**Metal-gear servo for small model helicopters**

**Who and why**
- Owners of palm-size radio-controlled helicopters. The plastic teeth of their swashplate servos strip in crashes.
- We want a drop-in metal-gear servo, sold with its lead and a loose horn with link ball.
- 100,000 a year. Factory cost: aim for 4 US dollars.

**Must fit**
- Frame opening 17.6 x 7.3 mm, with two M1.6 screws 20.6 mm apart, from above.
- At most 15 mm below the frame's top face, and 16 mm above it with horn and ball fitted.
- Link rod 2 mm thick, on a 2.3 mm ball.
- Receiver socket 100 mm away: three ways, 1.25 mm pitch.
- Pulses of 1,000 to 2,000 µs, neutral at 1,500. Supply 3.3 to 5 V.

**Must do**
- Stall torque 11.6 mN·m at 3.7 V, drawing about 0.5 W.
- 60° in 0.07 s, unloaded.
- Hold 50 g at the ball steadily.
- Travel at least ±50°; rod stroke at least 7 mm over ±45°.
- Keep its teeth in crashes that strip plastic ones.
- At most 3.5 g without lead and horn.

**Surroundings**
- Dry flying, with dust and vibration. No waterproofing.

**Our shop**
- A maker of small mechanisms: die casting, milling, moulding, pressing and fine blanking, lathes, gear hobbing from module 0.3 up, plating and a board line.
- Suppliers for sintered and metal-injection parts, springs, drawn sections, bearings, motors, sensors and connectors.

# The design

Heights (Z) run from the base; X runs from the middle of the case towards the lead. The frame's top face lies at Z 12.4.

**What 3.7 V and 7.3 mm leave us**

1. **Motor: bought coreless, 4 x 8 mm, 40,000 rpm.**
   - With 25 Ω, a 2 Ω bridge and 25 mA idle current it stalls at 3.7 / 27 = 0.137 A and gives 0.082 mN·m.
   - A 6 mm motor scales by section from 0.45 to about 1.0 g, which takes the servo past 3.5 g.

2. **Ratio: 239:1.**
   - Five meshes at an assumed 90% pass 0.59 of the torque, so 11.6 / (0.0822 x 0.5905) asks for about 239.
   - Speed allows up to 240,000°/s / 857°/s = 280.

3. **Wheels under 5.7 mm.** The opening less 0.2 play gives a 7.1 body. Two 0.6 walls leave 5.9, and the largest gear, 5.66 over its tips, has 0.08 a side at its tightest.

4. **Five meshes.**
   - 10:36, three of 12:36 and 11:27 give 238.6.
   - With one 12:36 mesh fewer the ratio is 80 and stall torque 4.3 mN·m, well under half the need.

**Where five meshes go**

5. **Two gear pins, in line between motor and output.** One pin, with every second gear idling on the output axis, would be shorter. But those pinions would run over the sensor's 1.2 shaft, and their 1.515 root leaves a wall of 0.16 before any clearance.

6. **Gears above the frame; motor, sensor and board below.**
   - The servo reaches 12.95 below the frame over its screw heads. With the 4.2 mm gear case also below, it would reach 17.15.
   - Gear levels are 0.75 apart. At 1.5 the stack grows by 2.25 and the ball's top reaches 16.1 above the frame.

**Teeth finer than our hobs**

7. **Module 0.15, and 0.2 for the last mesh.** At our finest hob, module 0.3, a 36-tooth wheel is 10.8 mm across its pitch circle.
   - Pinions, fourth wheel, output gear and spline are cut from brass toothed wire, drawn to order. This should help the cost: each blank arrives with its teeth.
   - The first three wheels are fine-blanked from 0.3 strip.
   - One wire has one profile, so a compound gear is two pieces: the wheel sits on the pinion's turned-down teeth, whose ends are staked over it. These pieces are C260 brass, which bears staking.

8. **Fourth wheel 0.5 wide.** It carries 5.2 mN·m at 2.7 mm radius, or 1.9 N. That is 1.9 / (0.5 x 0.15) = 25 MPa, so under 100 MPa at the roots with a form factor of 3.5. Its 0.18 teeth are too slender to blank at that thickness, so it comes from wire.

9. **Backlash 0.037 a mesh:** 0.03 of tooth thinning, and 0.007 from 0.01 of extra centre distance. At the horn this adds up to about 1.3°.

**Holding the output without ball bearings**

10. **Plain bearings in the case.** A common bearing with a 4 mm bore is 7 mm outside and leaves no wall. The output gear's 3.96 hub runs in a 4.0 bore under the tower roof. At stall it bears about 9 N (2 N x 10.9 / 3.8 from the ball, 4.6 N x 2.3 / 3.8 from the teeth) on 3.96 x 1.25 mm, or 1.8 MPa.

11. **The potentiometer's steel shaft is the lower journal.** One bought part serves as sensor and journal, which helps the cost. It runs in a 1.23 bore of a moulded column, closer than its own 0.06 play, so the case takes the side load. The wheels on the nearer pin pass close by, so the column is cut away to a 0.3 wall there.

12. **Stop lug and D socket on the output gear.** A 40° lug in a 180° track stops at ±70°, outside the ±60° of travel. No assembly step has to clock the sensor to the stop.

13. **Gear pins held at both ends.** The 0.58 pins are pressed into the deck with 0.005 of grip, since filled nylon bears little stretch. Short slots in the top case steady their upper ends.

**A case light enough**

14. **Three mouldings.** Top and middle hold the gear centres, so they are PA6-GF30; the bottom is plain PA6. The case weighs about 1.4 g. Aluminium has twice the density and would bring the servo to 4.4 g.

15. **Two 0.8 x 15 screws at opposite corners.** They pass through two mouldings and reach 2.6 mm into the top one.

**Rod over tower**

16. **Horn of 5.7 mm radius.** Stroke over ±45° is 2 x 5.7 x sin 45° = 8.1 mm. The ball stands on top, its centre at Z 25.0. The rod then passes 1.2 above the horn, which is the room for the horn screw's head.

**Lead, board and wires**

17. **Board 12.9 x 5.6 x 0.8, flat under the motor.** Four legs of the middle case clamp it to ledges. The 220° potentiometer read with 10 bits gives 0.21° a count. The controller's firmware, not written yet, has to cap the motor's duty above 3.7 V.

18. **Lead of about 120 mm.** Its three 0.85 cores leave side by side through a 2.6 notch. A rib leaves 0.65 under the board and pinches them. Motor and potentiometer wires have slack, so the board can be lifted for service.

**Making**
- Cases and horn: injection moulded with 0.5° draft on the case. Core pins for gears and bearings are corrected after the first shots.
- Pinions and fourth wheel: turned from toothed wire.
- Output gear: turned from toothed wire, lug milled, D broached.
- Output shaft: turned from splined wire, tapped, nickel plated.
- First three wheels: fine-blanked.
- Board: etched and reflowed.
- Bought: motor, potentiometer, gear pins, screws, plug, ball stud.

**Assembly**
1. Stake the wheels on their pinions. Press the output shaft into its gear and the pinion onto the motor.
2. Press the motor into the middle case from below and glue in the potentiometer.
3. Press in both pins. Drop on gears 1 to 4, alternating between pins, and grease them.
4. Back the potentiometer's shaft with an anvil and push the output gear onto its flat.
5. Lower the top case over spline and pins.
6. Thread the lead through the bottom case, solder eight wires, lay in the board, close the case and drive the screws.
7. Fit the plug, test the sweep and store neutral and span. Screw the ball stud into the horn and pack it loose.

**Check against the brief**
- Opening: met, 17.4 x 7.1. The ear holes take M1.6 screws at 20.6, but the case ends leave room for heads of 2.8 mm at most. Standard ones are 3.0 or more, so the ends need a relief there, or the buyer must name a smaller head.
- Height: met, 12.95 below the frame and 13.85 above, with float.
- Rod, ball and plug: met, if the horn screw's head is under 1.2 high.
- Lead: met, about 120 mm.
- Mass: about 3.0 g by estimate; to be weighed.
- Stall torque: 11.6 mN·m calculated, with no margin, and not shown: it rests on 90% a mesh and leaves out the output journal. There 9 N at 1.98 mm takes about 1.8 mN·m at a friction of 0.1, which leaves about 10, so a motor with about 16% more torque is needed, then a test. Power is 3.7 x 0.137 = 0.5 W.
- Speed: 60° in 0.060 s at no-load speed; starting time to be tested.
- 50 g at the ball: 2.8 mN·m, against 3.9 at a third of stall; heating to be tested.
- Travel ±60° and stroke 8.1 mm: met by the mechanism.
- Pulse and supply range: to be tested; the firmware is still to be written. Below 3.7 V torque and speed fall.
- Crashes, dust and vibration: to be tested.
- Cost: not costed; the sum against 4 dollars is due before release. Toothed wire, blanked wheels, moulded bearings and the shared sensor shaft serve it.

**Weak spots accepted**
- 1.3° of backlash at nominal centres, more at the limits.
- The column's 0.3 wall.
- Pin seats that depend on corrected core pins.
- An unsealed case round the only position sensor. If dust gets in on test, the lead's notch and the spline's hole need seals.

design.py (build123d, millimetres) builds the pieces and their assembly, and ends with product, the parts list, where each made piece names the folder of its shop programs. Its other words: bodies: what moves as one, the first standing still; joins: how the copies of a body hold; joints: a tree, each at 0 in the pose drawn; couples: gears, screws, belts and cables; cables: drawn only; order: each copy with the way it comes from, and how far; show: about six seconds of the product at work; set: formed after fitting; beside: lies by the product; yearly: how many are made in a year; spec: the ratings, loads, sizes and flows of such a product; drives: what moves each axis; tools: tool points with their payload.

FILE: design.py
"""Ultra-micro metal-gear servo with its lead, and a loose horn with link ball.

The servo's own frame: X along the case towards the lead, Y across it, Z from the base along the output shaft.
"""
from math import acos, cos, degrees, pi, radians, sin, tan

from build123d import *


# ---- case, outside
LENGTH, WIDTH = 17.4, 7.1
LOWER_SEAM, UPPER_SEAM, COVER, TOWER_TOP, SPLINE_TIP = 5.1, 12.4, 16.6, 19.1, 21.7
DRAFT = 0.5
BEVEL, COVER_ROUND, EDGE_ROUND, EAR_BLEND = 0.6, 1.0, 0.15, 0.2
TOWER_D, BOSS_D, PIP_D, PIP_H = 7.6, 4.1, 1.8, 1.0
RECESS_X, RECESS_D, RECESS_DEPTH, RECESS_PIP_D = 0.7, 2.2, 0.2, 0.9
EAR_SPAN, EAR_SHOULDERS, EAR_T, EAR_ROUND = 23.8, 20.6, 0.9, 1.0
EAR_PITCH, EAR_HOLE = 20.6, 1.8  # clearance for M1.6
SPLINE = (0.15, 20, 0)  # module, teeth, profile shift: 3.3 across
NOTCH_W, NOTCH_H, NOTCH_X = 2.6, 1.35, 7.5
PANEL_FROM, PANEL_W, PANEL_DEPTH, PANEL_MARGIN = -7.5, 5.8, 0.1, 0.35
NICK_X, NICK_L, NICK_DEPTH = -2.1, 1.3, 0.3

# ---- gears: (module, teeth, profile shift)
# No hob here is finer than module 0.3, so pinions and the fourth wheel come from toothed wire drawn to order and the thin wheels are fine-blanked
MOTOR_PINION = (0.15, 10, 0.3)
WHEEL = (0.15, 36, -0.3)
PINION = (0.15, 12, 0.3)
LAST_PINION = (0.2, 11, 0.35)
OUTPUT_GEAR = (0.2, 27, -0.35)
PRESSURE_ANGLE = 20
# Each mesh has 0.037 of backlash, and runs with its centres from 0.045 closer to 0.07 wider.
PINION_THINNING, WHEEL_THINNING, CENTRE_ALLOWANCE = 0.01, 0.02, 0.01


def tip_d(gear):
    module, teeth, shift = gear
    return module * (teeth + 2 + 2 * shift)


def root_d(gear):
    module, teeth, shift = gear
    return module * (teeth - 2.5 + 2 * shift)


def centres(a, b):
    return a[0] * (a[1] + b[1]) / 2 + CENTRE_ALLOWANCE


# ---- axes, all on the middle plane. Core pins, corrected after the first shots, hold their distances to +-0.02; heights hold +-0.03
OUTPUT_X = 4.9
PIN_A_X = OUTPUT_X - centres(LAST_PINION, OUTPUT_GEAR)
PIN_B_X = PIN_A_X - centres(PINION, WHEEL)
MOTOR_X = PIN_B_X - centres(MOTOR_PINION, WHEEL)
TRAVEL, STOP_ANGLE = 60, 70

# ---- compound gears: each wheel sits on the turned-down teeth of its pinion, whose ends are then staked over it
LEVEL = 0.75  # from one mesh to the next
END_PLAY = 0.15  # of the compound gears and their pins
WHEEL_T, THRUST_H, BREAK = 0.3, 0.1, 0.05  # a tooth is 0.6 of the strip thick, as fine blanking needs
FOURTH_WHEEL_T = 0.5  # the most loaded wheel has a wider face
STAKE_H, STAKE_SPREAD = 0.8, 1.0  # the staked head, in modules
GEAR_FLOOR = UPPER_SEAM + THRUST_H
PINION_L, LAST_PINION_L, MOTOR_PINION_L = 2 * LEVEL, 2.25, 1.0
PINION_STUB, LAST_STUB, SHAFT_STUB = 1.85, 2.3, 3.0  # over the turned-down teeth
WHEEL_GRIP, GEAR_GRIP = 0.03, 0.02  # these teeth bite into a plain bore like a knurl, in any position
PIN_D, PIN_L, GEAR_BORE = 0.58, 7, 0.6
PIN_A_Z, PIN_B_Z = 11.0, 9.9
MOTOR_PINION_Z, MOTOR_PINION_BORE = 12.35, 0.55

# ---- output: the gear carries the upper journal, the stop lug and the potentiometer's D, so no assembly step clocks them
OUTPUT_Z, OUTPUT_T, HUB_TOP = 15.7, 1.3, 2.9
JOURNAL_D, JOURNAL_PLAY, COLUMN_PLAY, OUTPUT_FLOAT = 4.0, 0.04, 0.03, 0.1  # pressing the shaft in swells the hub by 0.01
HUB_D = JOURNAL_D - JOURNAL_PLAY
LUG_INNER_D, LUG_OUTER_D, LUG_H = 2.7, 4.0, 1.2
STUB_L, STUB_ROOM, SOCKET_PILOT = 1.5, 0.25, 0.9
SOCKET_GRIP, SOCKET_RELIEF = 0.025, 0.5  # the D's flat is relieved in the middle: its two narrow lands crush and leave no play
SHAFT_Z = OUTPUT_Z + HUB_TOP - STUB_L
SHAFT_L, SPLINE_ROUND = SPLINE_TIP - SHAFT_Z, 0.4
HORN_THREAD, HORN_PITCH, HORN_THREAD_L, THREAD_MOUTH_D = 1.6, 0.35, 3.6, 1.8  # for a screw M1.6 x 4

MOTOR_D, MOTOR_L, MOTOR_SHAFT, MOTOR_SHAFT_L, MOTOR_NOSE_D, MOTOR_NOSE_H = 4, 8, 0.6, 1.8, 1.6, 0.3
MOTOR_EDGE, ROTOR_IN, UNIT_PLAY = 0.3, 7, 0.02
KNURL_RIDGES, KNURL_ROOT_D, KNURL_D, KNURL_L = 16, 0.54, 0.64, 1.1
VOLTS, MOTOR_RPM, MOTOR_OHMS, MOTOR_IDLE_AMPS, BRIDGE_OHMS, MESH_EFFICIENCY = 3.7, 40000, 25, 0.025, 2, 0.9
POT_D, POT_H, POT_KEY, POT_BUSH_D, POT_BUSH_H = 4.6, 2.4, 2.0, 2.0, 0.5
POT_SHAFT, POT_FLAT, POT_FLAT_L, POT_SHAFT_L = 1.2, 0.47, 1.2, 5.3
POT_PLAY = 0.06  # in its bush; the shaft also floats 0.15 each way on the wiper's spring, so the case takes side load and thrust first
POT_TAG_X, POT_TAG_PITCH, POT_TAG_L, POT_TAG_W, POT_TAG_T = -1.2, 1.2, 0.9, 0.6, 0.2
WIRE_LOOP_R, WIRE_LOOP_Z = 1.1, 6.5
SCREW_D, SCREW_L, SCREW_HEAD_D, SCREW_HEAD_H = 0.8, 15, 1.4, 0.55
SCREW_PITCH, SCREW_THREAD_L, CROSS_L, CROSS_W, CROSS_DEPTH = 0.25, 4, 0.8, 0.2, 0.35

# ---- case, inside
WALL, BOTTOM_WALL, FIT, SPIGOT_FIT, ROOT_ROUND = 0.8, 0.6, 0.05, 0.01, 0.2
LEAD_IN, SMALL_LEAD_IN = 0.3, 0.15
SCREW_X, SCREW_Y = 7.6, 2.45
SCREW_CLEAR, PILOT_D, PILOT_DEPTH = 0.86, 0.68, 3.15
CEILING, POT_MOUTH, MOTOR_MOUTH, SPIGOT_H = UPPER_SEAM - WALL, 9.6, 7.6, 0.7
MOTOR_ROOM_D, MOTOR_RIBS, MOTOR_RIB_D, MOTOR_GRIP = 4.2, 6, 0.6, 0.06  # crush ribs centre the can and grip it
WHEEL_ROOM_D, OUTPUT_ROOM_D, WHEEL_GAP, PINION_HOLE_D, LAST_PINION_ROOM_D = 5.85, 5.9, 3.6, 2.2, 3.0
PIN_GRIP, PIN_BOSS_D, THRUST_BOSS_D = 0.005, 1.8, 1.4  # the filled nylon bears 1 % of stretch
PIN_SLOT_L, PIN_SLOT_W = 0.62, 0.59  # the top case holds the pins in short slots: the flanks take the teeth's driving force, the ends their radial push
STOP_RING_D, LUG_TRACK_D, STOP_RELIEF_D, COLUMN_D = 5.8, 4.2, 5.78, 2.4
ROOF, JOURNAL_TOP = GEAR_FLOOR + 3 * LEVEL + LAST_PINION_L + END_PLAY, OUTPUT_Z + HUB_TOP + OUTPUT_FLOAT
SPLINE_HOLE_D = 3.5
LEG_FROM, LEG_TO, LEG_Y, LEG_POINT, LEG_CRUSH = 5.6, 6.5, 2.1, 0.3, 0.04  # the legs' points crush on the board and clamp it to its ledges
GRIP_X, GRIP_W, GRIP_H = 6.25, 0.5, 0.25  # rib that pinches the lead against the board; rib and ledges are one moulding
BOARD_L, BOARD_W, BOARD_T, BOARD_Z, BOARD_ROUND = 12.9, 5.6, 0.8, 1.5, 0.5
BACKSTOP_X, BACKSTOP_GAP = -6.8, 0.1  # rib under the motor
LEAD_PAD_X, LEAD_HOLE_D, PAD_PITCH, POT_PAD_X, MOTOR_PAD_X, MOTOR_PAD_Y = 4.6, 0.5, 1.3, 5.6, -5.5, 0.8

# ---- horn and ball stud: the ball stands on the face opposite the spline's socket, so the link passes over tower and horn screw
HORN_REACH, HORN_HUB_D, HORN_H, EYE_D, EYE_FROM = 5.7, 4.5, 3.5, 3.4, 0.6
ARM_W, ARM_FROM, HORN_ROUND, HORN_FOOT_ROUND, HORN_BLEND = 2.3, 1.8, 0.35, 0.2, 0.6
HORN_SOCKET_L, HORN_SOCKET_BORE, HORN_SCREW_HOLE, STUD_PILOT = 2.4, 2.8, 1.7, 1.3
BALL_D, BALL_Z = 2.3, 2.2
COLLAR_D, COLLAR_T, NECK_D, NECK_ROUND = 2.2, 0.35, 1.2, 0.25
STUD_THREAD, STUD_PITCH, STUD_L, STUD_POINT, STUD_TIP_D = 1.6, 0.5, 3.5, 0.6, 0.5
KEY_AF, KEY_DEPTH = 0.9, 0.8

# ---- plug: three ways at 1.25 mm, PicoBlade type
PLUG_PITCH, PLUG_L, PLUG_W, PLUG_H = 1.25, 3.95, 3.9, 1.8
FLANGE_W, FLANGE_T, PLUG_RIB, PLUG_RIB_H, PLUG_NUB_L, PLUG_LEAD_IN = 5.5, 0.6, 0.3, 0.7, 1.0, 0.2
CONTACT_W, CONTACT_H, CONTACT_L, CONTACT_X, CONTACT_SHEET = 0.9, 1.2, 3.2, 0.3, 0.12
PLUG_PIN_HOLE, LANCE_L, LANCE_W = 0.5, 0.7, 0.6
LEAD_D, WIRE_D = 0.85, 0.3

HORN_AT, HORN_HEADING = (54.2, -36.3), 24
PLUG_AT, PLUG_HEADING, PLUG_LEAN = (76.6, -9.3, 2.8), -4, 24
# the lead's middle core: x, y, z and the twist of the ribbon (0: white on top)
LEAD_PATH = [
    (12.1, -0.6, 3.5, 0), (16.1, 0, 3.9, 5), (21.8, 0, 3.7, 20), (27.7, -0.3, 3.5, 35), (34.5, -0.9, 4.1, 40),
    (42.1, -1.8, 5.0, 40), (46.8, -2.0, 4.2, 35), (49.3, -3.7, 2.3, 20), (49.5, -7.2, 1.4, -20), (46.1, -10.0, 2.0, -65),
    (41.3, -10.4, 2.6, -90), (36.0, -9.3, 4.3, -130), (32.3, -6.4, 6.4, -175), (32.0, -2.6, 7.1, -215),
    (35.1, 0.7, 5.5, -245), (39.1, 1.1, 2.6, -240), (48.2, -5.3, 3.8, -215), (57.0, -10.0, 4.4, -200),
    (62.9, -9.6, 3.7, -200), (68.4, -7.9, 3.1, -190), (73.0, -8.4, 3.0, -175),
]

UP = (Align.CENTER, Align.CENTER, Align.MIN)
DOWN = (Align.CENTER, Align.CENTER, Align.MAX)
CORNERS = [(i, j) for i in (-1, 1) for j in (-1, 1)]
SCREWS = [(i * SCREW_X, i * SCREW_Y) for i in (-1, 1)]  # their heads stand on the base, at opposite corners
RATIO = WHEEL[1] / MOTOR_PINION[1] * (WHEEL[1] / PINION[1]) ** 3 * OUTPUT_GEAR[1] / LAST_PINION[1]


# ================================================================ outlines
def polar(r, angle):
    return r * cos(angle), r * sin(angle)


def half_tooth(gear, r, socket=False):
    """Half the angle that a tooth, or the groove that takes it, spans at radius r; below the base circle the flank is radial."""
    module, teeth, shift = gear
    thinner = 0 if socket else WHEEL_THINNING if gear in (WHEEL, OUTPUT_GEAR) else PINION_THINNING
    pressure = radians(PRESSURE_ANGLE)
    here = acos(min(1, module * teeth / 2 * cos(pressure) / r))
    thickness = module * (pi / 2 + 2 * shift * tan(pressure)) - thinner
    return thickness / (module * teeth) + tan(pressure) - pressure - tan(here) + here


def toothed(gear):
    """The face of an involute gear, with a tooth on +X."""
    module, teeth, _ = gear
    root, tip = root_d(gear) / 2, tip_d(gear) / 2
    foot = max(root, module * teeth / 2 * cos(radians(PRESSURE_ANGLE)))
    flank = (foot, (foot + tip) / 2, tip)
    with BuildSketch(mode=Mode.PRIVATE) as face:
        with BuildLine():
            for k in range(teeth):
                at, step = 2 * pi * k / teeth, 2 * pi / teeth
                for side in (-1, 1):
                    ThreePointArc(*[polar(r, at + side * half_tooth(gear, r)) for r in flank])
                    if foot > root:
                        Line(*[polar(r, at + side * half_tooth(gear, foot)) for r in (root, foot)])
                land, wide = half_tooth(gear, tip), half_tooth(gear, foot)
                ThreePointArc(polar(tip, at - land), polar(tip, at), polar(tip, at + land))
                ThreePointArc(polar(root, at + wide), polar(root, at + step / 2), polar(root, at + step - wide))
        make_face()
    return face.sketch


def serration(gear, minor_d, major_d):
    """Corners of the straight-flanked socket that takes the teeth of gear."""
    corners = ((minor_d / 2, -1), (major_d / 2, -1), (major_d / 2, 1), (minor_d / 2, 1))
    return [polar(r, 2 * pi * k / gear[1] + side * half_tooth(gear, r, socket=True)) for k in range(gear[1]) for r, side in corners]


def drafted_box(length, width, z0, z1, x=0.0, turn=0, draft=DRAFT):
    """A block with its size at z0 that narrows towards z1."""
    with BuildPart(mode=Mode.PRIVATE) as block:
        with BuildSketch(Plane((x, 0, z0), x_dir=(1, 0, 0), z_dir=(0, 0, 1 if z1 > z0 else -1))):
            Rectangle(length, width, rotation=turn)
        extrude(amount=abs(z1 - z0), taper=draft)
    return block.part


def drafted_round(d, z0, z1, x=0.0, y=0.0, draft=DRAFT):
    """A round with its size at z0 that narrows towards z1."""
    with BuildPart(mode=Mode.PRIVATE) as cone:
        with Locations(Plane((x, y, z0), x_dir=(1, 0, 0), z_dir=(0, 0, 1 if z1 > z0 else -1))):
            Cone(d / 2, d / 2 - abs(z1 - z0) * tan(radians(draft)), abs(z1 - z0), align=UP)
    return cone.part


def corner_bevels(z0, z1):
    """The diamond that bevels the four long edges of the case."""
    side = (LENGTH / 2 + WIDTH / 2 - BEVEL) * 2 ** 0.5
    return drafted_box(side, side, z0, z1, turn=45)


def case_room(wall, z0, z1, rounds=(), less=0.0, far_round=0.0):
    """The room inside the case walls, between the corner posts, eased at each (x, diameter) round a motor or gear."""
    with BuildPart(mode=Mode.PRIVATE) as room:
        add(drafted_box(LENGTH - 2 * (wall + less), WIDTH - 2 * (wall + less), z0, z1))
        if far_round:
            fillet(room.faces().sort_by(Axis.Z)[-1 if z1 > z0 else 0].edges(), far_round)
        for i, j in CORNERS:
            at = (i * SCREW_X, j * SCREW_Y)
            post = wall + SCREW_CLEAR / 2 if at in SCREWS else WALL
            add(drafted_round(2 * (post + less), z0, z1, *at, -DRAFT), mode=Mode.SUBTRACT)
        for x, d in rounds:
            add(drafted_round(d - 2 * less, z0, z1, x))
    return room.part


def flatted(d, flat):
    """A round with a flat at that distance on its +X side."""
    with BuildSketch(mode=Mode.PRIVATE) as face:
        Circle(d / 2)
        with Locations((flat, 0)):
            Rectangle(d, d, align=(Align.MIN, Align.CENTER), mode=Mode.SUBTRACT)
    return face.sketch


# ================================================================ case: glass-filled nylon where it holds the gears' centres
def make_top_case():
    cover_inside, third_gear_top, ear_top = COVER - PANEL_DEPTH - WALL, GEAR_FLOOR + 4 * LEVEL + END_PLAY, UPPER_SEAM + EAR_T
    with BuildPart(mode=Mode.PRIVATE) as tower:  # tower and boss with the blend at their foot, cut flush by the sides
        add(drafted_round(TOWER_D, COVER, TOWER_TOP, OUTPUT_X))
        add(drafted_round(BOSS_D, COVER, TOWER_TOP, PIN_A_X))
        fillet(tower.faces().sort_by(Axis.Z)[-1].edges(), EDGE_ROUND)
        Box(2 * LENGTH, 2 * WIDTH, COVER, align=UP)
        fillet(tower.edges().filter_by(GeomType.CIRCLE).filter_by_position(Axis.Z, COVER, COVER), EDGE_ROUND)
        add(drafted_box(LENGTH, WIDTH, UPPER_SEAM, SPLINE_TIP), mode=Mode.INTERSECT)
        with BuildSketch(Plane.XY.offset(COVER - WALL)):
            for x, d in ((OUTPUT_X, TOWER_D), (PIN_A_X, BOSS_D)):
                with Locations((x, 0)):
                    Circle(d / 2 + 2 * EDGE_ROUND)
        extrude(amount=SPLINE_TIP, mode=Mode.INTERSECT)
    with BuildPart(mode=Mode.PRIVATE) as ears:  # both ears, flush with the broad sides
        with BuildSketch(Plane.XY.offset(UPPER_SEAM)) as outline:
            with BuildLine():
                for end in (1, -1):
                    x, y = end * EAR_SHOULDERS / 2, end * WIDTH / 2
                    ThreePointArc((x, -y), (end * EAR_SPAN / 2, 0), (x, y))
                    Line((x, y), (-x, y))
            make_face()
            fillet(outline.vertices(), EAR_ROUND)
        extrude(amount=EAR_T, taper=DRAFT)
        fillet(ears.faces().sort_by(Axis.Z)[-1].edges(), EDGE_ROUND)
    with BuildPart(mode=Mode.PRIVATE) as gear_room:  # the side walls are thinned where the wheels pass
        add(case_room(WALL, UPPER_SEAM, cover_inside, [(PIN_B_X, WHEEL_ROOM_D), (PIN_A_X, WHEEL_ROOM_D)], far_round=ROOT_ROUND))
        add(drafted_round(OUTPUT_ROOM_D, UPPER_SEAM, ROOF, OUTPUT_X))
        add(drafted_round(LAST_PINION_ROOM_D, cover_inside, ROOF, PIN_A_X))
        with Locations((PIN_B_X, 0, third_gear_top)):
            Cylinder(PIN_BOSS_D / 2, WALL, align=UP, mode=Mode.SUBTRACT)
    with BuildPart() as case:
        add(drafted_box(LENGTH, WIDTH, UPPER_SEAM, COVER))
        fillet(case.edges().filter_by(Axis.Y).group_by(Axis.Z)[-1].sort_by(Axis.X)[0], COVER_ROUND)
        fillet(case.edges().filter_by(Axis.X).group_by(Axis.Z)[-1], EDGE_ROUND)
        add(corner_bevels(UPPER_SEAM, SPLINE_TIP), mode=Mode.INTERSECT)
        add(tower.part)
        add(ears.part)
        roots = case.edges().filter_by(Axis.Y).filter_by_position(Axis.Z, ear_top - FIT, ear_top + FIT)
        fillet(roots.filter_by(lambda edge: edge.length > WIDTH / 2), EAR_BLEND)
        with Locations((-EAR_PITCH / 2, 0, UPPER_SEAM), (EAR_PITCH / 2, 0, UPPER_SEAM)):
            Cylinder(EAR_HOLE / 2, EAR_T, align=UP, mode=Mode.SUBTRACT)
        # the shallow panel in the cover, the pip over pin B, and the round recess in the boss over pin A
        with BuildSketch(Plane.XY.offset(COVER)):
            with Locations((PANEL_FROM, 0)):
                RectangleRounded(OUTPUT_X - PANEL_FROM, PANEL_W, PANEL_MARGIN, align=(Align.MIN, Align.CENTER))
            for x, d in ((OUTPUT_X, TOWER_D), (PIN_A_X, BOSS_D), (PIN_B_X, PIP_D)):
                with Locations((x, 0)):
                    Circle(d / 2 + PANEL_MARGIN, mode=Mode.SUBTRACT)
        extrude(amount=-PANEL_DEPTH, mode=Mode.SUBTRACT)
        add(drafted_round(PIP_D, COVER, COVER + PIP_H, PIN_B_X))
        fillet(case.edges().filter_by_position(Axis.Z, COVER + PIP_H, COVER + PIP_H).filter_by(GeomType.CIRCLE), EDGE_ROUND)
        with BuildSketch(Plane.XY.offset(TOWER_TOP)):
            with Locations((RECESS_X, 0)):
                Circle(RECESS_D / 2)
                Circle(RECESS_PIP_D / 2, mode=Mode.SUBTRACT)
        extrude(amount=-RECESS_DEPTH, mode=Mode.SUBTRACT)
        add(gear_room.part, mode=Mode.SUBTRACT)
        # upper bearing of the output; its shoulder takes a pull on the horn
        with Locations((OUTPUT_X, 0, ROOF)):
            Cylinder(JOURNAL_D / 2, JOURNAL_TOP - ROOF, align=UP, mode=Mode.SUBTRACT)
            Cone(JOURNAL_D / 2 + SMALL_LEAD_IN, JOURNAL_D / 2, SMALL_LEAD_IN, align=UP, mode=Mode.SUBTRACT)
            Cylinder(SPLINE_HOLE_D / 2, TOWER_TOP - ROOF, align=UP, mode=Mode.SUBTRACT)
        # blind slots for the pins and holes for the screws, each with a lead-in
        for x, mouth, foot in ((PIN_A_X, ROOF, PIN_A_Z), (PIN_B_X, third_gear_top, PIN_B_Z)):
            with BuildSketch(Plane.XY.offset(mouth)):
                with Locations((x, 0)):
                    SlotOverall(PIN_SLOT_L, PIN_SLOT_W)
            extrude(amount=foot + PIN_L + END_PLAY - mouth, mode=Mode.SUBTRACT)
            chamfer(case.edges(Select.LAST).group_by(Axis.Z)[0], LEAD_IN)
        with Locations(*[(x, y, UPPER_SEAM) for x, y in SCREWS]):
            Cylinder(PILOT_D / 2, PILOT_DEPTH, align=UP, mode=Mode.SUBTRACT)
            Cone(SCREW_D / 2, PILOT_D / 2, SMALL_LEAD_IN, align=UP, mode=Mode.SUBTRACT)
    return case.part


def make_middle_case():
    deck, board_top = UPPER_SEAM + SPIGOT_H, BOARD_Z + BOARD_T
    motor_face, pot_face = MOTOR_X + MOTOR_D / 2 + WALL, OUTPUT_X - POT_KEY - WALL  # inner faces of the two sockets' blocks
    with BuildPart(mode=Mode.PRIVATE) as spigot:  # a snug fit, which sets the top case's bearings over the deck's
        add(case_room(WALL, UPPER_SEAM, deck, [(OUTPUT_X, OUTPUT_ROOM_D)], SPIGOT_FIT, LEAD_IN))
        with Locations((PIN_B_X, 0, UPPER_SEAM)):  # the first wheel lies sunk in it
            Cylinder(WHEEL_ROOM_D / 2, SPIGOT_H, align=UP, mode=Mode.SUBTRACT)
            Box(WHEEL_GAP, WIDTH, SPIGOT_H, align=UP, mode=Mode.SUBTRACT)
    with BuildPart(mode=Mode.PRIVATE) as stop:  # the lug runs in a half-round track, whose outer wall braces both of its ends
        add(drafted_round(STOP_RING_D, deck, OUTPUT_Z - END_PLAY, OUTPUT_X))
        add(drafted_round(LUG_TRACK_D, deck, OUTPUT_Z, OUTPUT_X, draft=-DRAFT)
            & drafted_box(LUG_TRACK_D, WIDTH, deck, OUTPUT_Z, OUTPUT_X + LUG_TRACK_D / 2, draft=-DRAFT), mode=Mode.SUBTRACT)
        add(drafted_round(COLUMN_D, deck, OUTPUT_Z, OUTPUT_X))  # lower bearing of the output; its top takes a push on the horn
        with Locations((PIN_A_X, 0, deck)):
            Cylinder(STOP_RELIEF_D / 2, OUTPUT_Z - deck, align=UP, mode=Mode.SUBTRACT)
    with BuildPart(mode=Mode.PRIVATE) as room:  # under the deck, round the blocks for motor and potentiometer and the pins' bosses
        add(case_room(WALL, LOWER_SEAM, CEILING, [(MOTOR_X, MOTOR_ROOM_D)], far_round=ROOT_ROUND))
        for face, mouth, end in ((motor_face, MOTOR_MOUTH, -1), (pot_face, POT_MOUTH, 1)):
            add(drafted_box(LENGTH, 2 * WIDTH, mouth, UPPER_SEAM, face + end * LENGTH / 2, draft=-DRAFT), mode=Mode.SUBTRACT)
        for x, foot, end in ((PIN_B_X, PIN_B_Z, -1), (PIN_A_X, PIN_A_Z, 1)):
            with BuildSketch(Plane.XY.offset(CEILING)):
                with Locations((x + end * PIN_BOSS_D / 2, 0)):
                    SlotCenterToCenter(PIN_BOSS_D, PIN_BOSS_D)
            extrude(amount=foot - WALL - CEILING, mode=Mode.SUBTRACT)
    with BuildPart() as case:
        add(drafted_box(LENGTH, WIDTH, LOWER_SEAM, UPPER_SEAM))
        add(corner_bevels(LOWER_SEAM, UPPER_SEAM), mode=Mode.INTERSECT)
        add(room.part, mode=Mode.SUBTRACT)
        # four ribs that run on as pilots into the bottom case and clamp the board
        for i, j in CORNERS:
            with BuildSketch(Plane.XY.offset(POT_MOUTH if i > 0 else MOTOR_MOUTH)):
                with Locations((i * (LEG_FROM + SCREW_X) / 2, j * (LEG_Y + WIDTH / 2 - WALL / 2) / 2)):
                    Rectangle(SCREW_X - LEG_FROM + 2 * FIT, WIDTH / 2 - WALL / 2 - LEG_Y + 2 * FIT)
            extrude(amount=LOWER_SEAM - (POT_MOUTH if i > 0 else MOTOR_MOUTH), taper=DRAFT)
            with BuildSketch(Plane.XY.offset(LOWER_SEAM)):
                with Locations((i * (LEG_FROM + LEG_TO) / 2, j * (LEG_Y + WIDTH / 2 - BOTTOM_WALL - FIT) / 2)):
                    Rectangle(LEG_TO - LEG_FROM, WIDTH / 2 - BOTTOM_WALL - FIT - LEG_Y)
            extrude(amount=board_top - LEG_CRUSH - LOWER_SEAM, taper=DRAFT)
        chamfer(case.edges().group_by(Axis.Z)[0], LEG_POINT)
        add(drafted_round(POT_D + 2 * FIT, POT_MOUTH, 0, OUTPUT_X, draft=-DRAFT / 2), mode=Mode.SUBTRACT)  # the potentiometer's way in
        # the motor is pressed up to the deck between crush ribs
        with BuildSketch(Plane.XY.offset(MOTOR_MOUTH)):
            with Locations((MOTOR_X, 0)):
                Circle(MOTOR_D / 2 + FIT)
                with PolarLocations((MOTOR_D - MOTOR_GRIP + MOTOR_RIB_D) / 2, MOTOR_RIBS):
                    Circle(MOTOR_RIB_D / 2, mode=Mode.SUBTRACT)
        extrude(amount=CEILING - MOTOR_MOUTH, mode=Mode.SUBTRACT)
        with Locations((MOTOR_X, 0, MOTOR_MOUTH)):
            Cone(MOTOR_D / 2 + SMALL_LEAD_IN, MOTOR_D / 2 - MOTOR_GRIP, 2 * LEAD_IN, align=UP, mode=Mode.SUBTRACT)
        # the potentiometer's keyed socket is wide, so that its shaft centres it while the glue sets
        with BuildSketch(Plane.XY.offset(POT_MOUTH)):
            with Locations(Pos(OUTPUT_X, 0) * Rot(0, 0, 180)):
                add(flatted(POT_D + 2 * FIT, POT_KEY + FIT))
        extrude(amount=CEILING - POT_MOUTH, mode=Mode.SUBTRACT)
        with Locations((OUTPUT_X, 0, POT_MOUTH)):
            Cone(POT_D / 2 + FIT + SMALL_LEAD_IN, POT_KEY, 2 * LEAD_IN, align=UP, mode=Mode.SUBTRACT)
        # the deck: spigot, seats of gears 1 and 2, and the end stop
        add(spigot.part)
        add(drafted_round(THRUST_BOSS_D, UPPER_SEAM, GEAR_FLOOR, PIN_B_X))
        add(drafted_round(THRUST_BOSS_D, deck, GEAR_FLOOR + LEVEL, PIN_A_X))
        add(stop.part)
        bush, column = POT_BUSH_D / 2 + FIT, (POT_SHAFT + COLUMN_PLAY) / 2
        with Locations((OUTPUT_X, 0, CEILING)):
            Cylinder(bush, POT_BUSH_H + END_PLAY, align=UP, mode=Mode.SUBTRACT)
            Cylinder(column, OUTPUT_Z - CEILING, align=UP, mode=Mode.SUBTRACT)
            Cone(bush + SMALL_LEAD_IN, bush, SMALL_LEAD_IN, align=UP, mode=Mode.SUBTRACT)
        with Locations((OUTPUT_X, 0, CEILING + POT_BUSH_H + END_PLAY)):
            Cone(column + LEAD_IN, column, LEAD_IN, align=UP, mode=Mode.SUBTRACT)
        with Locations((MOTOR_X, 0, CEILING)):
            Cylinder(PINION_HOLE_D / 2, deck - CEILING, align=UP, mode=Mode.SUBTRACT)
        seat = (PIN_D - PIN_GRIP) / 2
        with Locations((PIN_A_X, 0, PIN_A_Z), (PIN_B_X, 0, PIN_B_Z)):  # the pins are pressed to the floors of their seats
            Cylinder(seat, PIN_L, align=UP, mode=Mode.SUBTRACT)
        with Locations((PIN_A_X, 0, GEAR_FLOOR + LEVEL), (PIN_B_X, 0, GEAR_FLOOR)):
            Cone(seat, seat + SMALL_LEAD_IN, LEAD_IN, align=DOWN, mode=Mode.SUBTRACT)
        with Locations(*[(x, y, LOWER_SEAM) for x, y in SCREWS]):
            Cylinder(SCREW_CLEAR / 2, UPPER_SEAM - LOWER_SEAM, align=UP, mode=Mode.SUBTRACT)
    return case.part


def make_bottom_case():
    with BuildPart() as case:
        add(drafted_box(LENGTH, WIDTH, LOWER_SEAM, 0))
        add(corner_bevels(LOWER_SEAM, 0), mode=Mode.INTERSECT)
        fillet(case.faces().sort_by(Axis.Z)[0].edges(), EDGE_ROUND)
        add(case_room(BOTTOM_WALL, LOWER_SEAM, BOTTOM_WALL, [(MOTOR_X, MOTOR_ROOM_D)], far_round=ROOT_ROUND), mode=Mode.SUBTRACT)
        with BuildSketch(Plane.XY.offset(BOTTOM_WALL)):  # ledges under the board's corners
            with Locations(*[(i * (LEG_FROM + SCREW_X) / 2, j * (LEG_Y + WIDTH / 2 - BOTTOM_WALL / 2) / 2) for i, j in CORNERS]):
                Rectangle(SCREW_X - LEG_FROM, WIDTH / 2 - BOTTOM_WALL / 2 - LEG_Y)
        extrude(amount=BOARD_Z - BOTTOM_WALL)
        with Locations((GRIP_X, 0, BOTTOM_WALL)):
            Box(GRIP_W, NOTCH_W, GRIP_H, align=UP)
        root = (BOTTOM_WALL - LENGTH) / 2  # the backstop keeps the motor in mesh in a crash
        add(drafted_box(BACKSTOP_X - root, BOTTOM_WALL, BOTTOM_WALL, CEILING - MOTOR_L - BACKSTOP_GAP, (BACKSTOP_X + root) / 2))
        with Locations((NOTCH_X, 0, 0)):  # the lead's way out
            Box(LENGTH / 2 - NOTCH_X, NOTCH_W, NOTCH_H, align=(Align.MIN, Align.CENTER, Align.MIN), mode=Mode.SUBTRACT)
        with Locations((NICK_X, WIDTH / 2, 0)):  # the nick in one edge of the base
            Box(NICK_L, 2 * NICK_DEPTH, NICK_DEPTH, align=UP, mode=Mode.SUBTRACT)
        with Locations(*SCREWS):
            Cylinder(SCREW_CLEAR / 2, LOWER_SEAM, align=UP, mode=Mode.SUBTRACT)
    return case.part


# ================================================================ gear train
def pinion_outline(gear, length, stub_d, stub_l):
    """(r, z) up the outside of a pinion whose teeth are turned down at its foot."""
    tip, stub = tip_d(gear) / 2, stub_d / 2
    return [(stub - 2 * BREAK, 0), (stub, 2 * BREAK), (stub, stub_l), (tip, stub_l), (tip, length - BREAK), (tip - BREAK, length)]


def shouldered_pinion(gear, length, stub_d, wheel_t=WHEEL_T, staked=True):
    head_h = STAKE_H * gear[0]
    with BuildPart() as pinion:
        with BuildSketch(Plane.XZ):
            Polygon((GEAR_BORE / 2, 0), *pinion_outline(gear, length, stub_d, head_h + wheel_t), (GEAR_BORE / 2, length), align=None)
            if staked:
                with Locations((GEAR_BORE / 2, 0)):
                    Rectangle((stub_d - GEAR_BORE) / 2 + STAKE_SPREAD * gear[0], head_h, align=(Align.MIN, Align.MIN))
        revolve(axis=Axis.Z)
        extrude(toothed(gear), amount=length, dir=(0, 0, 1), mode=Mode.INTERSECT)
    return pinion.part


def bored_wheel(stub_d, thickness=WHEEL_T):
    with BuildPart() as wheel:
        with BuildSketch():
            add(toothed(WHEEL))
            Circle((stub_d - WHEEL_GRIP) / 2, mode=Mode.SUBTRACT)
        extrude(amount=thickness)
    return wheel.part


def make_pinion():
    return shouldered_pinion(PINION, PINION_L, PINION_STUB)


def make_last_pinion():
    return shouldered_pinion(LAST_PINION, LAST_PINION_L, LAST_STUB, FOURTH_WHEEL_T)


def make_wheel():
    return bored_wheel(PINION_STUB)


def make_fourth_wheel():
    return bored_wheel(LAST_STUB, FOURTH_WHEEL_T)


def make_motor_pinion():
    with BuildPart() as pinion:
        with BuildSketch():
            add(toothed(MOTOR_PINION))
            Circle(MOTOR_PINION_BORE / 2, mode=Mode.SUBTRACT)
        extrude(amount=MOTOR_PINION_L)
    return pinion.part


def make_output_gear():
    seat = (SHAFT_STUB - GEAR_GRIP) / 2
    with BuildPart() as gear:
        extrude(toothed(OUTPUT_GEAR), amount=OUTPUT_T, dir=(0, 0, 1))
        Cylinder(HUB_D / 2, HUB_TOP, align=UP)
        chamfer(gear.edges().group_by(Axis.Z)[-1], BREAK)
        with BuildSketch(Plane.XZ.rotated((0, 0, STOP_ANGLE - 90))):  # the stop lug
            with Locations((LUG_INNER_D / 2, 0)):
                Rectangle((LUG_OUTER_D - LUG_INNER_D) / 2, LUG_H, align=(Align.MIN, Align.MAX))
        revolve(axis=Axis.Z, revolution_arc=2 * (90 - STOP_ANGLE))
        with Locations((0, 0, HUB_TOP)):  # seat of the output shaft
            CounterSinkHole(seat, seat + 2 * BREAK, STUB_L + STUB_ROOM, 90)
        with BuildSketch():  # mates with the potentiometer's D shaft; its flat faces the lug
            add(flatted(POT_SHAFT, POT_FLAT - SOCKET_GRIP))
            Rectangle(POT_FLAT + SOCKET_GRIP, SOCKET_RELIEF, align=(Align.MIN, Align.CENTER))
        extrude(amount=HUB_TOP, mode=Mode.SUBTRACT)
    return gear.part


def make_output_shaft():
    tip, stub = tip_d(SPLINE) / 2, SHAFT_STUB / 2
    with BuildPart() as shaft:
        with BuildSketch(Plane.XZ) as outline:
            Polygon((0, 0), (stub, 0), (stub, STUB_L), (tip, STUB_L), (tip, SHAFT_L), (0, SHAFT_L), align=None)
            fillet(outline.vertices().group_by(Axis.Y)[-1].sort_by(Axis.X)[-1], SPLINE_ROUND)
        revolve(axis=Axis.Z)
        extrude(toothed(SPLINE), amount=SHAFT_L, dir=(0, 0, 1), mode=Mode.INTERSECT)
        with Locations((0, 0, SHAFT_L)):  # M1.6 for the horn's screw
            CounterSinkHole(HORN_THREAD / 2, THREAD_MOUTH_D / 2, HORN_THREAD_L, 90)
            Hole((HORN_THREAD - HORN_PITCH) / 2)
    return shaft.part


# ================================================================ horn
def make_horn():
    """The spline enters at z = 0; the ball stands on the flat top."""
    with BuildPart() as horn:
        with BuildSketch(Plane.XY.offset(ARM_FROM)) as arm:
            Circle(HORN_HUB_D / 2)
            with Locations((-HORN_REACH, 0)):
                Circle(EYE_D / 2)
            Rectangle(HORN_REACH, ARM_W, align=(Align.MAX, Align.CENTER))
            fillet(arm.vertices().filter_by(lambda v: abs(v.Y) > ARM_W / 4), HORN_BLEND)
        extrude(amount=HORN_H - ARM_FROM)
        fillet(horn.faces().sort_by(Axis.Z)[-1].edges(), HORN_ROUND)
        Cylinder(HORN_HUB_D / 2, ARM_FROM, align=UP)
        with Locations((-HORN_REACH, 0, EYE_FROM)):
            Cylinder(EYE_D / 2, ARM_FROM - EYE_FROM, align=UP)
        fillet(horn.edges().filter_by(GeomType.CIRCLE).filter_by_position(Axis.Z, 0, EYE_FROM), HORN_FOOT_ROUND)
        with BuildSketch():  # mates with the 20-tooth output spline
            Polygon(*serration(SPLINE, HORN_SOCKET_BORE, tip_d(SPLINE)), align=None)
        extrude(amount=HORN_SOCKET_L, mode=Mode.SUBTRACT)
        Cone(HORN_SOCKET_BORE / 2 + LEAD_IN, HORN_SOCKET_BORE / 2 - LEAD_IN, 2 * LEAD_IN, align=UP, mode=Mode.SUBTRACT)
        Cylinder(HORN_SCREW_HOLE / 2, HORN_H, align=UP, mode=Mode.SUBTRACT)
        with Locations((-HORN_REACH, 0, HORN_H)):  # the stud forms its own tight thread in this hole
            CounterSinkHole(STUD_PILOT / 2, STUD_THREAD / 2, counter_sink_angle=90)
    return horn.part


def make_ball_stud():
    """A link ball as sold for model helicopters. Its collar seats on z = 0; the ball is above, the point below."""
    with BuildPart() as stud:
        with BuildSketch(Plane.XZ) as outline:
            with Locations((0, BALL_Z)):
                Circle(BALL_D / 2)
            Rectangle(NECK_D, BALL_Z, align=(Align.CENTER, Align.MIN))
            Rectangle(COLLAR_D, COLLAR_T, align=(Align.CENTER, Align.MIN))
            Polygon((0, 0), (0, -STUD_L), (STUD_TIP_D / 2, -STUD_L), (STUD_THREAD / 2, STUD_POINT - STUD_L), (STUD_THREAD / 2, 0), align=None)
            split(bisect_by=Plane.YZ)
            fillet(outline.vertices().filter_by(lambda v: abs(v.X - NECK_D / 2) < UNIT_PLAY), NECK_ROUND)
        revolve(axis=Axis.Z)
        with BuildSketch(Plane.XY.offset(BALL_Z + BALL_D / 2)):  # for a 0.9 mm hexagon key
            RegularPolygon(KEY_AF / 2, 6, major_radius=False)
        extrude(amount=-KEY_DEPTH, mode=Mode.SUBTRACT)
    return stud.part


# ================================================================ board and bought pieces
def make_board():
    with BuildPart() as board:
        with BuildSketch():
            RectangleRounded(BOARD_L, BOARD_W, BOARD_ROUND)
            with Locations(*[(LEAD_PAD_X, k * PAD_PITCH) for k in (-1, 0, 1)]):  # the lead is soldered through these
                Circle(LEAD_HOLE_D / 2, mode=Mode.SUBTRACT)
        extrude(amount=BOARD_T)
    return board.part


def make_motor_can():
    """The front face lies on z = 0."""
    with BuildPart() as can:
        Cylinder(MOTOR_D / 2, MOTOR_L, align=DOWN)
        fillet(can.edges().group_by(Axis.Z)[-1], MOTOR_EDGE)
        Cylinder(MOTOR_NOSE_D / 2, MOTOR_NOSE_H, align=UP)
        with Locations((0, 0, MOTOR_NOSE_H)):
            Hole(MOTOR_SHAFT / 2 + UNIT_PLAY, MOTOR_NOSE_H + ROTOR_IN + UNIT_PLAY)
    return can.part


def make_motor_rotor():
    with BuildPart() as rotor:
        with Locations((0, 0, MOTOR_SHAFT_L)):
            Cylinder(MOTOR_SHAFT / 2, MOTOR_SHAFT_L + ROTOR_IN, align=DOWN)
            Cylinder(KNURL_D / 2, KNURL_L, align=DOWN)
        chamfer(rotor.edges().group_by(Axis.Z)[-1], BREAK)
        with BuildSketch(Plane.XY.offset(MOTOR_SHAFT_L)):  # straight knurl: its ridges bite into the pinion's drilled bore
            with PolarLocations(KNURL_ROOT_D / 2, KNURL_RIDGES):
                Rectangle(KNURL_D, KNURL_D, rotation=-45, align=(Align.MIN, Align.MIN))
        extrude(amount=-KNURL_L, mode=Mode.SUBTRACT)
    return rotor.part


def make_potentiometer():
    """The front face lies on z = 0; a flat clocks it, and three solder tags hang below. The shaft's end shows at the back."""
    with BuildPart() as pot:
        with BuildSketch():
            add(flatted(POT_D, POT_KEY), rotation=180)
        extrude(amount=-POT_H)
        chamfer(pot.edges().group_by(Axis.Z)[-1], SMALL_LEAD_IN)
        Cylinder(POT_BUSH_D / 2, POT_BUSH_H, align=UP)
        Hole((POT_SHAFT + POT_PLAY) / 2)
        with Locations(*[(POT_TAG_X, k * POT_TAG_PITCH, -POT_H) for k in (-1, 0, 1)]):
            Box(POT_TAG_T, POT_TAG_W, POT_TAG_L, align=DOWN)
    return pot.part


def make_potentiometer_shaft():
    with BuildPart() as shaft:
        with Locations((0, 0, POT_SHAFT_L)):
            Cylinder(POT_SHAFT / 2, POT_SHAFT_L + POT_H, align=DOWN)
        chamfer(shaft.edges().group_by(Axis.Z)[-1], SMALL_LEAD_IN + BREAK)
        with Locations((POT_FLAT, 0, POT_SHAFT_L)):
            Box(POT_SHAFT, POT_SHAFT, POT_FLAT_L, align=(Align.MIN, Align.CENTER, Align.MAX), mode=Mode.SUBTRACT)
    return shaft.part


def make_gear_pin():
    with BuildPart() as pin:
        Cylinder(PIN_D / 2, PIN_L, align=UP)
        chamfer(pin.edges().filter_by(GeomType.CIRCLE), SMALL_LEAD_IN)
    return pin.part


def make_case_screw():
    with BuildPart() as screw:
        Cylinder(SCREW_HEAD_D / 2, SCREW_HEAD_H, align=UP)
        fillet(screw.edges().group_by(Axis.Z)[-1], SCREW_D / 4)
        Cylinder(SCREW_D / 2, SCREW_L, align=DOWN)
        chamfer(screw.edges().group_by(Axis.Z)[0], SCREW_D / 4)
        with BuildSketch(Plane.XY.offset(SCREW_HEAD_H)):
            Rectangle(CROSS_L, CROSS_W)
            Rectangle(CROSS_W, CROSS_L)
        extrude(amount=-CROSS_DEPTH, mode=Mode.SUBTRACT)
    return screw.part


def make_plug_housing():
    """The wires enter at x = 0; the ways lie side by side along Y."""
    ways = [k * PLUG_PITCH for k in (-1, 0, 1)]
    start = (Align.MIN, Align.CENTER, Align.CENTER)
    with BuildPart() as plug:
        Box(PLUG_L, PLUG_W, PLUG_H, align=start)
        chamfer(plug.edges().group_by(Axis.X)[-1], PLUG_LEAD_IN)
        with BuildSketch(Plane.YZ) as flange:
            Rectangle(FLANGE_W, PLUG_H)
            chamfer(flange.vertices().group_by(Axis.Y)[0], (FLANGE_W - PLUG_W) / 2)
            fillet(flange.vertices().group_by(Axis.Y)[-1], PLUG_RIB)
        extrude(amount=FLANGE_T)
        with Locations((PLUG_L - PLUG_LEAD_IN - PLUG_NUB_L, 0, (PLUG_H - PLUG_RIB_H) / 2)):  # keys, one on each side, flush with one face only
            Box(PLUG_NUB_L, PLUG_W + 2 * PLUG_RIB, PLUG_RIB_H, align=start)
        with Locations(*[(0, y, 0) for y in ways]):
            Box(CONTACT_X + CONTACT_L, CONTACT_W, CONTACT_H, align=start, mode=Mode.SUBTRACT)
            Box(PLUG_L, PLUG_PIN_HOLE, PLUG_PIN_HOLE, align=start, mode=Mode.SUBTRACT)
        with Locations(*[(PLUG_L / 2, y, PLUG_H / 2) for y in ways]):  # windows for the contacts' lances
            Box(LANCE_L, LANCE_W, PLUG_H / 2, align=start, mode=Mode.SUBTRACT)
    return plug.part


def make_plug_contact():
    with BuildPart() as contact:
        with BuildSketch(Plane.YZ):
            Rectangle(CONTACT_W, CONTACT_H)
            Rectangle(CONTACT_W - 2 * CONTACT_SHEET, CONTACT_H - 2 * CONTACT_SHEET, mode=Mode.SUBTRACT)
        extrude(amount=CONTACT_L)
    return contact.part


# ================================================================ places
SERVO = Pos(0, 0, WIDTH / 2) * Rot(90, 0, 0)
OUT = [0, -1, 0]  # the servo's Z
HORN_DROOP = degrees((HORN_HUB_D - EYE_D) / 2 / HORN_REACH)
HORN = Pos(*HORN_AT, HORN_HUB_D / 2) * Rot(0, 0, HORN_HEADING) * Rot(0, -HORN_DROOP, 0) * Rot(-90, 0, 0)
PLUG = Pos(*PLUG_AT) * Rot(0, 0, PLUG_HEADING) * Rot(-90 - PLUG_LEAN, 0, 0)


def meshed(turn, towards, gear, mate):
    """The turn of mate, which lies in the direction towards from gear, that puts their teeth in mesh."""
    return towards + 180 + 180 / mate[1] - (turn - towards) * gear[1] / mate[1]


TURN_4 = meshed(0, 180, OUTPUT_GEAR, LAST_PINION)
TURN_3 = meshed(TURN_4, 180, WHEEL, PINION)
TURN_2 = meshed(TURN_3, 0, WHEEL, PINION)
TURN_1 = meshed(TURN_2, 180, WHEEL, PINION)
TURN_MOTOR = meshed(TURN_1, 180, WHEEL, MOTOR_PINION)
GEAR_X = (PIN_B_X, PIN_A_X, PIN_B_X, PIN_A_X)
GEARS = [SERVO * Pos(x, 0, GEAR_FLOOR + k * LEVEL) * Rot(0, 0, turn) for k, (x, turn) in enumerate(zip(GEAR_X, (TURN_1, TURN_2, TURN_3, TURN_4)))]
WHEELS = [place * Pos(0, 0, STAKE_H * gear[0]) for place, gear in zip(GEARS, (PINION, PINION, PINION, LAST_PINION))]


def xyz(vector):
    return [round(v, 3) for v in vector]


def in_servo(x, y, z):
    return xyz((SERVO * Pos(x, y, z)).position)


def station(point, way):
    """A point of a cable and its direction, given in the servo's frame."""
    return ["case", in_servo(*point), [way[0], -way[2], way[1]]]


def lead_core(side, colour):
    """One core from its hole in the board, over the grip rib, through the notch and the knot, to its contact. side: 1 white, 0 red, -1 black."""
    through = [station((LEAD_PAD_X, side * PAD_PITCH, BOARD_Z - LEAD_D / 2), (1, 0, 0)),
               station((NOTCH_X, side * LEAD_D, BOTTOM_WALL + LEAD_D / 2), (1, 0, -0.1)),
               station((LENGTH / 2, side * LEAD_D, NOTCH_H - LEAD_D / 2 - FIT), (1, 0, -0.1))]
    middle = [Vector(in_servo(LENGTH / 2, 0, NOTCH_H / 2)), *[Vector(row[:3]) for row in LEAD_PATH], PLUG.position]
    points = [Vector(through[-1][1])]
    for before, here, after, row in zip(middle, middle[1:], middle[2:], LEAD_PATH):
        left = Vector(0, 0, 1).cross(after - before).normalized()
        upper = (after - before).cross(left).normalized()
        points.append(here + (upper * cos(radians(row[3])) + left * sin(radians(row[3]))) * side * LEAD_D)
    mouth, crimp = [(PLUG * Pos(x, side * PLUG_PITCH, 0)).position for x in (0, FLANGE_T)]
    points.append(mouth)
    for before, here, after in zip(points, points[1:], points[2:]):
        way = (here - before).normalized() + (after - here).normalized()
        through.append(["case", xyz(here), xyz(way.normalized())])
    through.append(["case", xyz(crimp), xyz((crimp - mouth).normalized())])
    return {"d": LEAD_D, "finish": colour + " plastic", "through": through}


def motor_wire(side, colour):
    """Out from under the motor, round a loop of slack and back to its pad: the board can be lifted off and turned over."""
    out, back = side * (MOTOR_PAD_Y + WIRE_D), side * (MOTOR_PAD_Y - WIRE_D)
    low, loop_x = BOARD_Z + BOARD_T + WIRE_D / 2, MOTOR_X + MOTOR_D / 2 + 2 * WIRE_LOOP_R
    return {"d": WIRE_D, "finish": colour + " plastic", "through": [
        station((MOTOR_X, out, CEILING - MOTOR_L), (1, 0, -1)),
        station((MOTOR_X + MOTOR_D / 2, out, CEILING - MOTOR_L - 2 * WIRE_D), (1, 0, 0)),
        station((loop_x - WIRE_LOOP_R, out, WIRE_LOOP_Z), (0, 0, 1)),
        station((loop_x, side * MOTOR_PAD_Y, WIRE_LOOP_Z + WIRE_LOOP_R), (1, 0, 0)),
        station((loop_x + WIRE_LOOP_R, back, WIRE_LOOP_Z), (0, 0, -1)),
        station((loop_x - WIRE_LOOP_R, back, low), (-1, 0, 0)),
        station((MOTOR_PAD_X, back, low), (-1, 0, 0))]}


def potentiometer_wire(tag_side, pad_side, colour):
    """From its tag to its pad, with a bow of slack for the same reason."""
    tag = (OUTPUT_X + POT_TAG_X, tag_side * POT_TAG_PITCH, CEILING - POT_H - POT_TAG_L)
    bow = (OUTPUT_X + POT_TAG_X - (2 + tag_side / 2) * WIRE_LOOP_R, pad_side * PAD_PITCH, WIRE_LOOP_Z - WIRE_LOOP_R / 2)
    pad = (POT_PAD_X, pad_side * PAD_PITCH, BOARD_Z + BOARD_T + WIRE_D / 2)
    return {"d": WIRE_D, "finish": colour + " plastic", "through": [station(tag, (-1, 0, -1)), station(bow, (0, 0, -1)), station(pad, (1, 0, -1))]}

if __name__ == "__main__":
    wheel, pinion, pin, screw, contact = make_wheel(), make_pinion(), make_gear_pin(), make_case_screw(), make_plug_contact()
    assembly = Compound(children=[
        SERVO * make_middle_case(),  # Middle case-1
        SERVO * make_top_case(),  # Top case-1
        SERVO * make_bottom_case(),  # Bottom case-1
        *[SERVO * Pos(x, y, 0) * Rot(180, 0, 0) * screw for x, y in SCREWS],  # Case screw
        SERVO * Pos(0, 0, BOARD_Z) * make_board(),  # Control board-1
        SERVO * Pos(MOTOR_X, 0, CEILING) * make_motor_can(),  # Motor can-1
        SERVO * Pos(MOTOR_X, 0, CEILING) * make_motor_rotor(),  # Motor rotor-1
        SERVO * Pos(MOTOR_X, 0, MOTOR_PINION_Z) * Rot(0, 0, TURN_MOTOR) * make_motor_pinion(),  # Motor pinion-1
        SERVO * Pos(OUTPUT_X, 0, CEILING) * make_potentiometer(),  # Potentiometer-1
        SERVO * Pos(OUTPUT_X, 0, CEILING) * make_potentiometer_shaft(),  # Potentiometer shaft-1
        SERVO * Pos(PIN_A_X, 0, PIN_A_Z) * pin,  # Gear pin-1
        SERVO * Pos(PIN_B_X, 0, PIN_B_Z) * pin,  # Gear pin-2
        *[place * pinion for place in GEARS[:3]],  # Pinion
        *[place * wheel for place in WHEELS[:3]],  # Wheel
        GEARS[3] * make_last_pinion(),  # Last pinion-1
        WHEELS[3] * make_fourth_wheel(),  # Fourth wheel-1
        SERVO * Pos(OUTPUT_X, 0, OUTPUT_Z) * make_output_gear(),  # Output gear-1
        SERVO * Pos(OUTPUT_X, 0, SHAFT_Z) * make_output_shaft(),  # Output shaft-1
        PLUG * make_plug_housing(),  # Plug housing-1
        *[PLUG * Pos(CONTACT_X, k * PLUG_PITCH, 0) * contact for k in (-1, 0, 1)],  # Plug contact
        HORN * make_horn(),  # Horn-1
        HORN * Pos(-HORN_REACH, 0, HORN_H) * make_ball_stud(),  # Ball stud-1
    ])

IN = [0, 1, 0]
MOTOR = "coreless motor 4 x 8, knurled shaft 0.6, 3.7 V 0.15 A, 40000 rpm"
POT = "servo potentiometer 4.6 mm, 5k linear, 220 deg, steel D shaft 1.2 with 0.3 of end float"
CONNECTOR = "crimp plug, 3 ways, 1.25 mm pitch, PicoBlade type, 1 A"
TORQUE_CONSTANT = (VOLTS - MOTOR_IDLE_AMPS * MOTOR_OHMS) / (MOTOR_RPM * pi / 30)
STALL_AMPS = VOLTS / (MOTOR_OHMS + BRIDGE_OHMS)
STALL = TORQUE_CONSTANT * (STALL_AMPS - MOTOR_IDLE_AMPS) * RATIO * MESH_EFFICIENCY ** 5
FITTED_BALL = (OUTPUT_X + HORN_REACH, 0, SPLINE_TIP - HORN_SOCKET_L + HORN_H + BALL_Z)  # with the horn on the spline
GEAR_PAIRS = [("Pinion-1", "Wheel-1"), ("Pinion-2", "Wheel-2"), ("Pinion-3", "Wheel-3"), ("Last pinion-1", "Fourth wheel-1")]

product = {
    "name": "Ultra-micro metal-gear servo",
    "yearly": 100000,
    "pieces": {
        "Top case": {"folder": "top_case", "material": "PA6-GF30", "finish": "#1c1b20 plastic"},
        "Middle case": {"folder": "middle_case", "material": "PA6-GF30", "finish": "#1c1b20 plastic"},
        "Bottom case": {"folder": "bottom_case", "material": "PA6", "finish": "#1c1b20 plastic"},
        "Motor pinion": {"folder": "motor_pinion", "material": "brass C360", "finish": "brass"},
        "Wheel": {"folder": "wheel", "material": "brass C260", "finish": "brass"},
        "Pinion": {"folder": "pinion", "material": "brass C260", "finish": "brass", "set": True},
        "Fourth wheel": {"folder": "fourth_wheel", "material": "brass C260", "finish": "brass"},
        "Last pinion": {"folder": "last_pinion", "material": "brass C260", "finish": "brass", "set": True},
        "Output gear": {"folder": "output_gear", "material": "brass C360", "finish": "brass"},
        "Output shaft": {"folder": "output_shaft", "material": "brass C360", "finish": "nickel"},
        "Horn": {"folder": "horn", "material": "PA6", "finish": "#ece8ee plastic"},
        "Ball stud": {"bought": "model helicopter link ball 2.3 with collar, hexagon socket 0.9, tapping shank 1.6 x 3.5", "material": "stainless steel",
                      "finish": "stainless steel", "grams": 0.11,
                      "threads": [{"male": True, "d": STUD_THREAD, "pitch": -STUD_PITCH, "from": [0, 0, 0], "to": [0, 0, -STUD_L]}]},
        "Control board": {"folder": "control_board", "material": "FR4", "finish": "green"},
        "Motor can": {"bought": MOTOR, "material": "steel", "finish": "nickel", "grams": 0.43},
        "Motor rotor": {"bought": MOTOR, "material": "steel", "finish": "steel", "grams": 0.018},
        "Potentiometer": {"bought": POT, "material": "PBT-GF30", "finish": "dark green plastic", "grams": 0.07},
        "Potentiometer shaft": {"bought": POT, "material": "stainless steel", "finish": "steel", "grams": 0.07},
        "Gear pin": {"bought": "hardened pin 0.58 x 7, ground", "material": "hardened steel", "finish": "steel", "grams": 0.014},
        "Case screw": {"bought": "cross-head tapping screw for plastics 0.8 x 15, head 1.4", "material": "steel", "finish": "nickel", "grams": 0.06,
                       "threads": [{"male": True, "d": SCREW_D, "pitch": -SCREW_PITCH, "from": [0, 0, SCREW_THREAD_L - SCREW_L], "to": [0, 0, -SCREW_L]}]},
        "Plug housing": {"bought": CONNECTOR, "material": "PA6", "finish": "#ece8ee plastic", "grams": 0.025},
        "Plug contact": {"bought": CONNECTOR, "material": "phosphor bronze", "finish": "tin", "grams": 0.01},
    },
    "bodies": {
        "case": ["Middle case-1", "Top case-1", "Bottom case-1"],
        "output": ["Output shaft-1", "Output gear-1", "Potentiometer shaft-1"],
        **{f"gear {k}": list(pair) for k, pair in enumerate(GEAR_PAIRS, 1)},
        "rotor": ["Motor rotor-1", "Motor pinion-1"],
    },
    "joins": [
        *[[*pair, "stake"] for pair in GEAR_PAIRS],
        ["Output shaft-1", "Output gear-1", "press"],
        ["Motor rotor-1", "Motor pinion-1", "press"],
        ["Output gear-1", "Potentiometer shaft-1", "press"],
        ["Motor can-1", "Middle case-1", "press"],
        *[[f"Gear pin-{k}", "Middle case-1", "press"] for k in (1, 2)],
        ["Potentiometer-1", "Middle case-1", "glue"],
    ],
    "joints": [
        {"name": "output", "type": "hinge", "on": "case", "moves": "output", "at": in_servo(OUTPUT_X, 0, ROOF), "axis": OUT, "range": [-TRAVEL, TRAVEL]},  # the controller's; the lug stops at STOP_ANGLE
        *[{"name": f"gear {k}", "type": "hinge", "on": "case", "moves": f"gear {k}", "at": xyz(place.position), "axis": OUT} for k, place in enumerate(WHEELS, 1)],
        {"name": "rotor", "type": "hinge", "on": "case", "moves": "rotor", "at": in_servo(MOTOR_X, 0, CEILING), "axis": OUT},
    ],
    "couples": [
        {"follows": "gear 4", "drive": "output", "ratio": -OUTPUT_GEAR[1] / LAST_PINION[1], "between": ["Last pinion-1", "Output gear-1"]},
        {"follows": "gear 3", "drive": "gear 4", "ratio": -WHEEL[1] / PINION[1], "between": ["Pinion-3", "Fourth wheel-1"]},
        {"follows": "gear 2", "drive": "gear 3", "ratio": -WHEEL[1] / PINION[1], "between": ["Pinion-2", "Wheel-3"]},
        {"follows": "gear 1", "drive": "gear 2", "ratio": -WHEEL[1] / PINION[1], "between": ["Pinion-1", "Wheel-2"]},
        {"follows": "rotor", "drive": "gear 1", "ratio": -WHEEL[1] / MOTOR_PINION[1], "between": ["Motor pinion-1", "Wheel-1"]},
    ],
    "drives": [{"joint": "output", "by": ["Motor can-1", "Motor rotor-1"], "rated": round(STALL / 3, 4), "peak": round(STALL, 4),
                "speed": round(6 * MOTOR_RPM / RATIO, -2), "brake": False}],
    "tools": [{"on": "Output shaft-1", "at": in_servo(*FITTED_BALL), "payload_kg": 0.05}],  # the load acts on the horn, which is packed loose
    # One rail: 3.7 V (3.3 to 5), 0.14 A at stall, from the receiver through the plug; red is plus, black ground, white the pulse.
    # Pulse: white core, J1.3, through R1 to a pin-change input of the controller U1, whose TTL levels take a 3.3 V pulse on any rail; 1000 to 2000 us for the whole range.
    # U1 reads the angle with 10 bits: 0.21 deg or 1.8 us a count, and a dead band of 3.6 us.
    # The last test sends U1 its neutral and span through the lead; it keeps them in EEPROM, which trims out clock and potentiometer.
    # U1 measures the rail against its own reference, caps the duty at the motor's 3.7 V, and cuts it to a third after 0.5 s of stall.
    # U1's firmware is left out
    # Motor: bridge Q1 to Q4 (0.8 A), pads J2, red and blue wires.
    # Potentiometer: across the rail, its wiper to U1's converter, pads J3, three wires.
    "cables": [
        lead_core(1, "white"), lead_core(0, "#b01822"), lead_core(-1, "black"),
        motor_wire(1, "red"), motor_wire(-1, "blue"),
        potentiometer_wire(1, 0, "red"), potentiometer_wire(0, 1, "yellow"), potentiometer_wire(-1, -1, "black"),
    ],
    "order": [
        {"put": ["Middle case-1"]},
        {"group": "motor", "steps": [{"put": ["Motor can-1", "Motor rotor-1"]}, {"put": ["Motor pinion-1"], "from": OUT, "travel": 3}]},
        {"put": ["@motor"], "from": IN, "travel": 14},
        {"put": ["Potentiometer-1", "Potentiometer shaft-1"], "from": IN, "travel": 18},
        {"put": ["Gear pin-1", "Gear pin-2"], "from": OUT, "travel": 8},
        *[step for k, (small, large) in enumerate(GEAR_PAIRS, 1) for step in (
            {"group": f"gear {k}", "steps": [{"put": [large]}, {"put": [small], "from": OUT, "travel": 3}]},
            {"put": [f"@gear {k}"], "from": OUT, "travel": 8})],
        {"group": "output", "steps": [{"put": ["Output shaft-1"]}, {"put": ["Output gear-1"], "from": IN, "travel": 4}]},
        {"put": ["@output"], "from": OUT, "travel": 6},  # an anvil backs the potentiometer's shaft at the middle of its float
        # Teeth, pins and hub are greased before the case is shut
        {"put": ["Top case-1"], "from": OUT, "travel": 12},
        # The lead is first threaded through the bottom case's notch, and all eight wires are soldered and dabbed with silicone
        {"put": ["Control board-1"], "from": IN, "travel": 5},
        {"put": ["Bottom case-1"], "from": IN, "travel": 6},
        {"put": ["Case screw-1", "Case screw-2"], "from": IN, "travel": 17},
        {"put": ["Plug housing-1", "Plug contact-1", "Plug contact-2", "Plug contact-3"], "from": [0, 0, 1], "travel": 8},
        {"put": ["Horn-1"], "from": [0, 0, 1], "travel": 8},
        {"put": ["Ball stud-1"], "from": xyz((HORN * Pos(0, 0, 1)).position - HORN.position), "travel": 5},
    ],
    "show": [
        {"move": {"output": TRAVEL}, "seconds": 1.2},
        {"move": {"output": -TRAVEL}, "seconds": 2},
        {"move": {"output": 45}, "seconds": 1},
        {"move": {"output": -45}, "seconds": 1},
        {"move": {"output": 0}, "seconds": 0.8},
    ],
    "beside": ["Horn-1", "Ball stud-1"],  # the horn's screw and the two mounting screws are left out
    "spec": {"grams": 3.0, "volts": VOLTS, "watts": round(VOLTS * STALL_AMPS, 1), "loads": [{"joint": "output", "newton_metres": round(STALL, 4)}]},
}
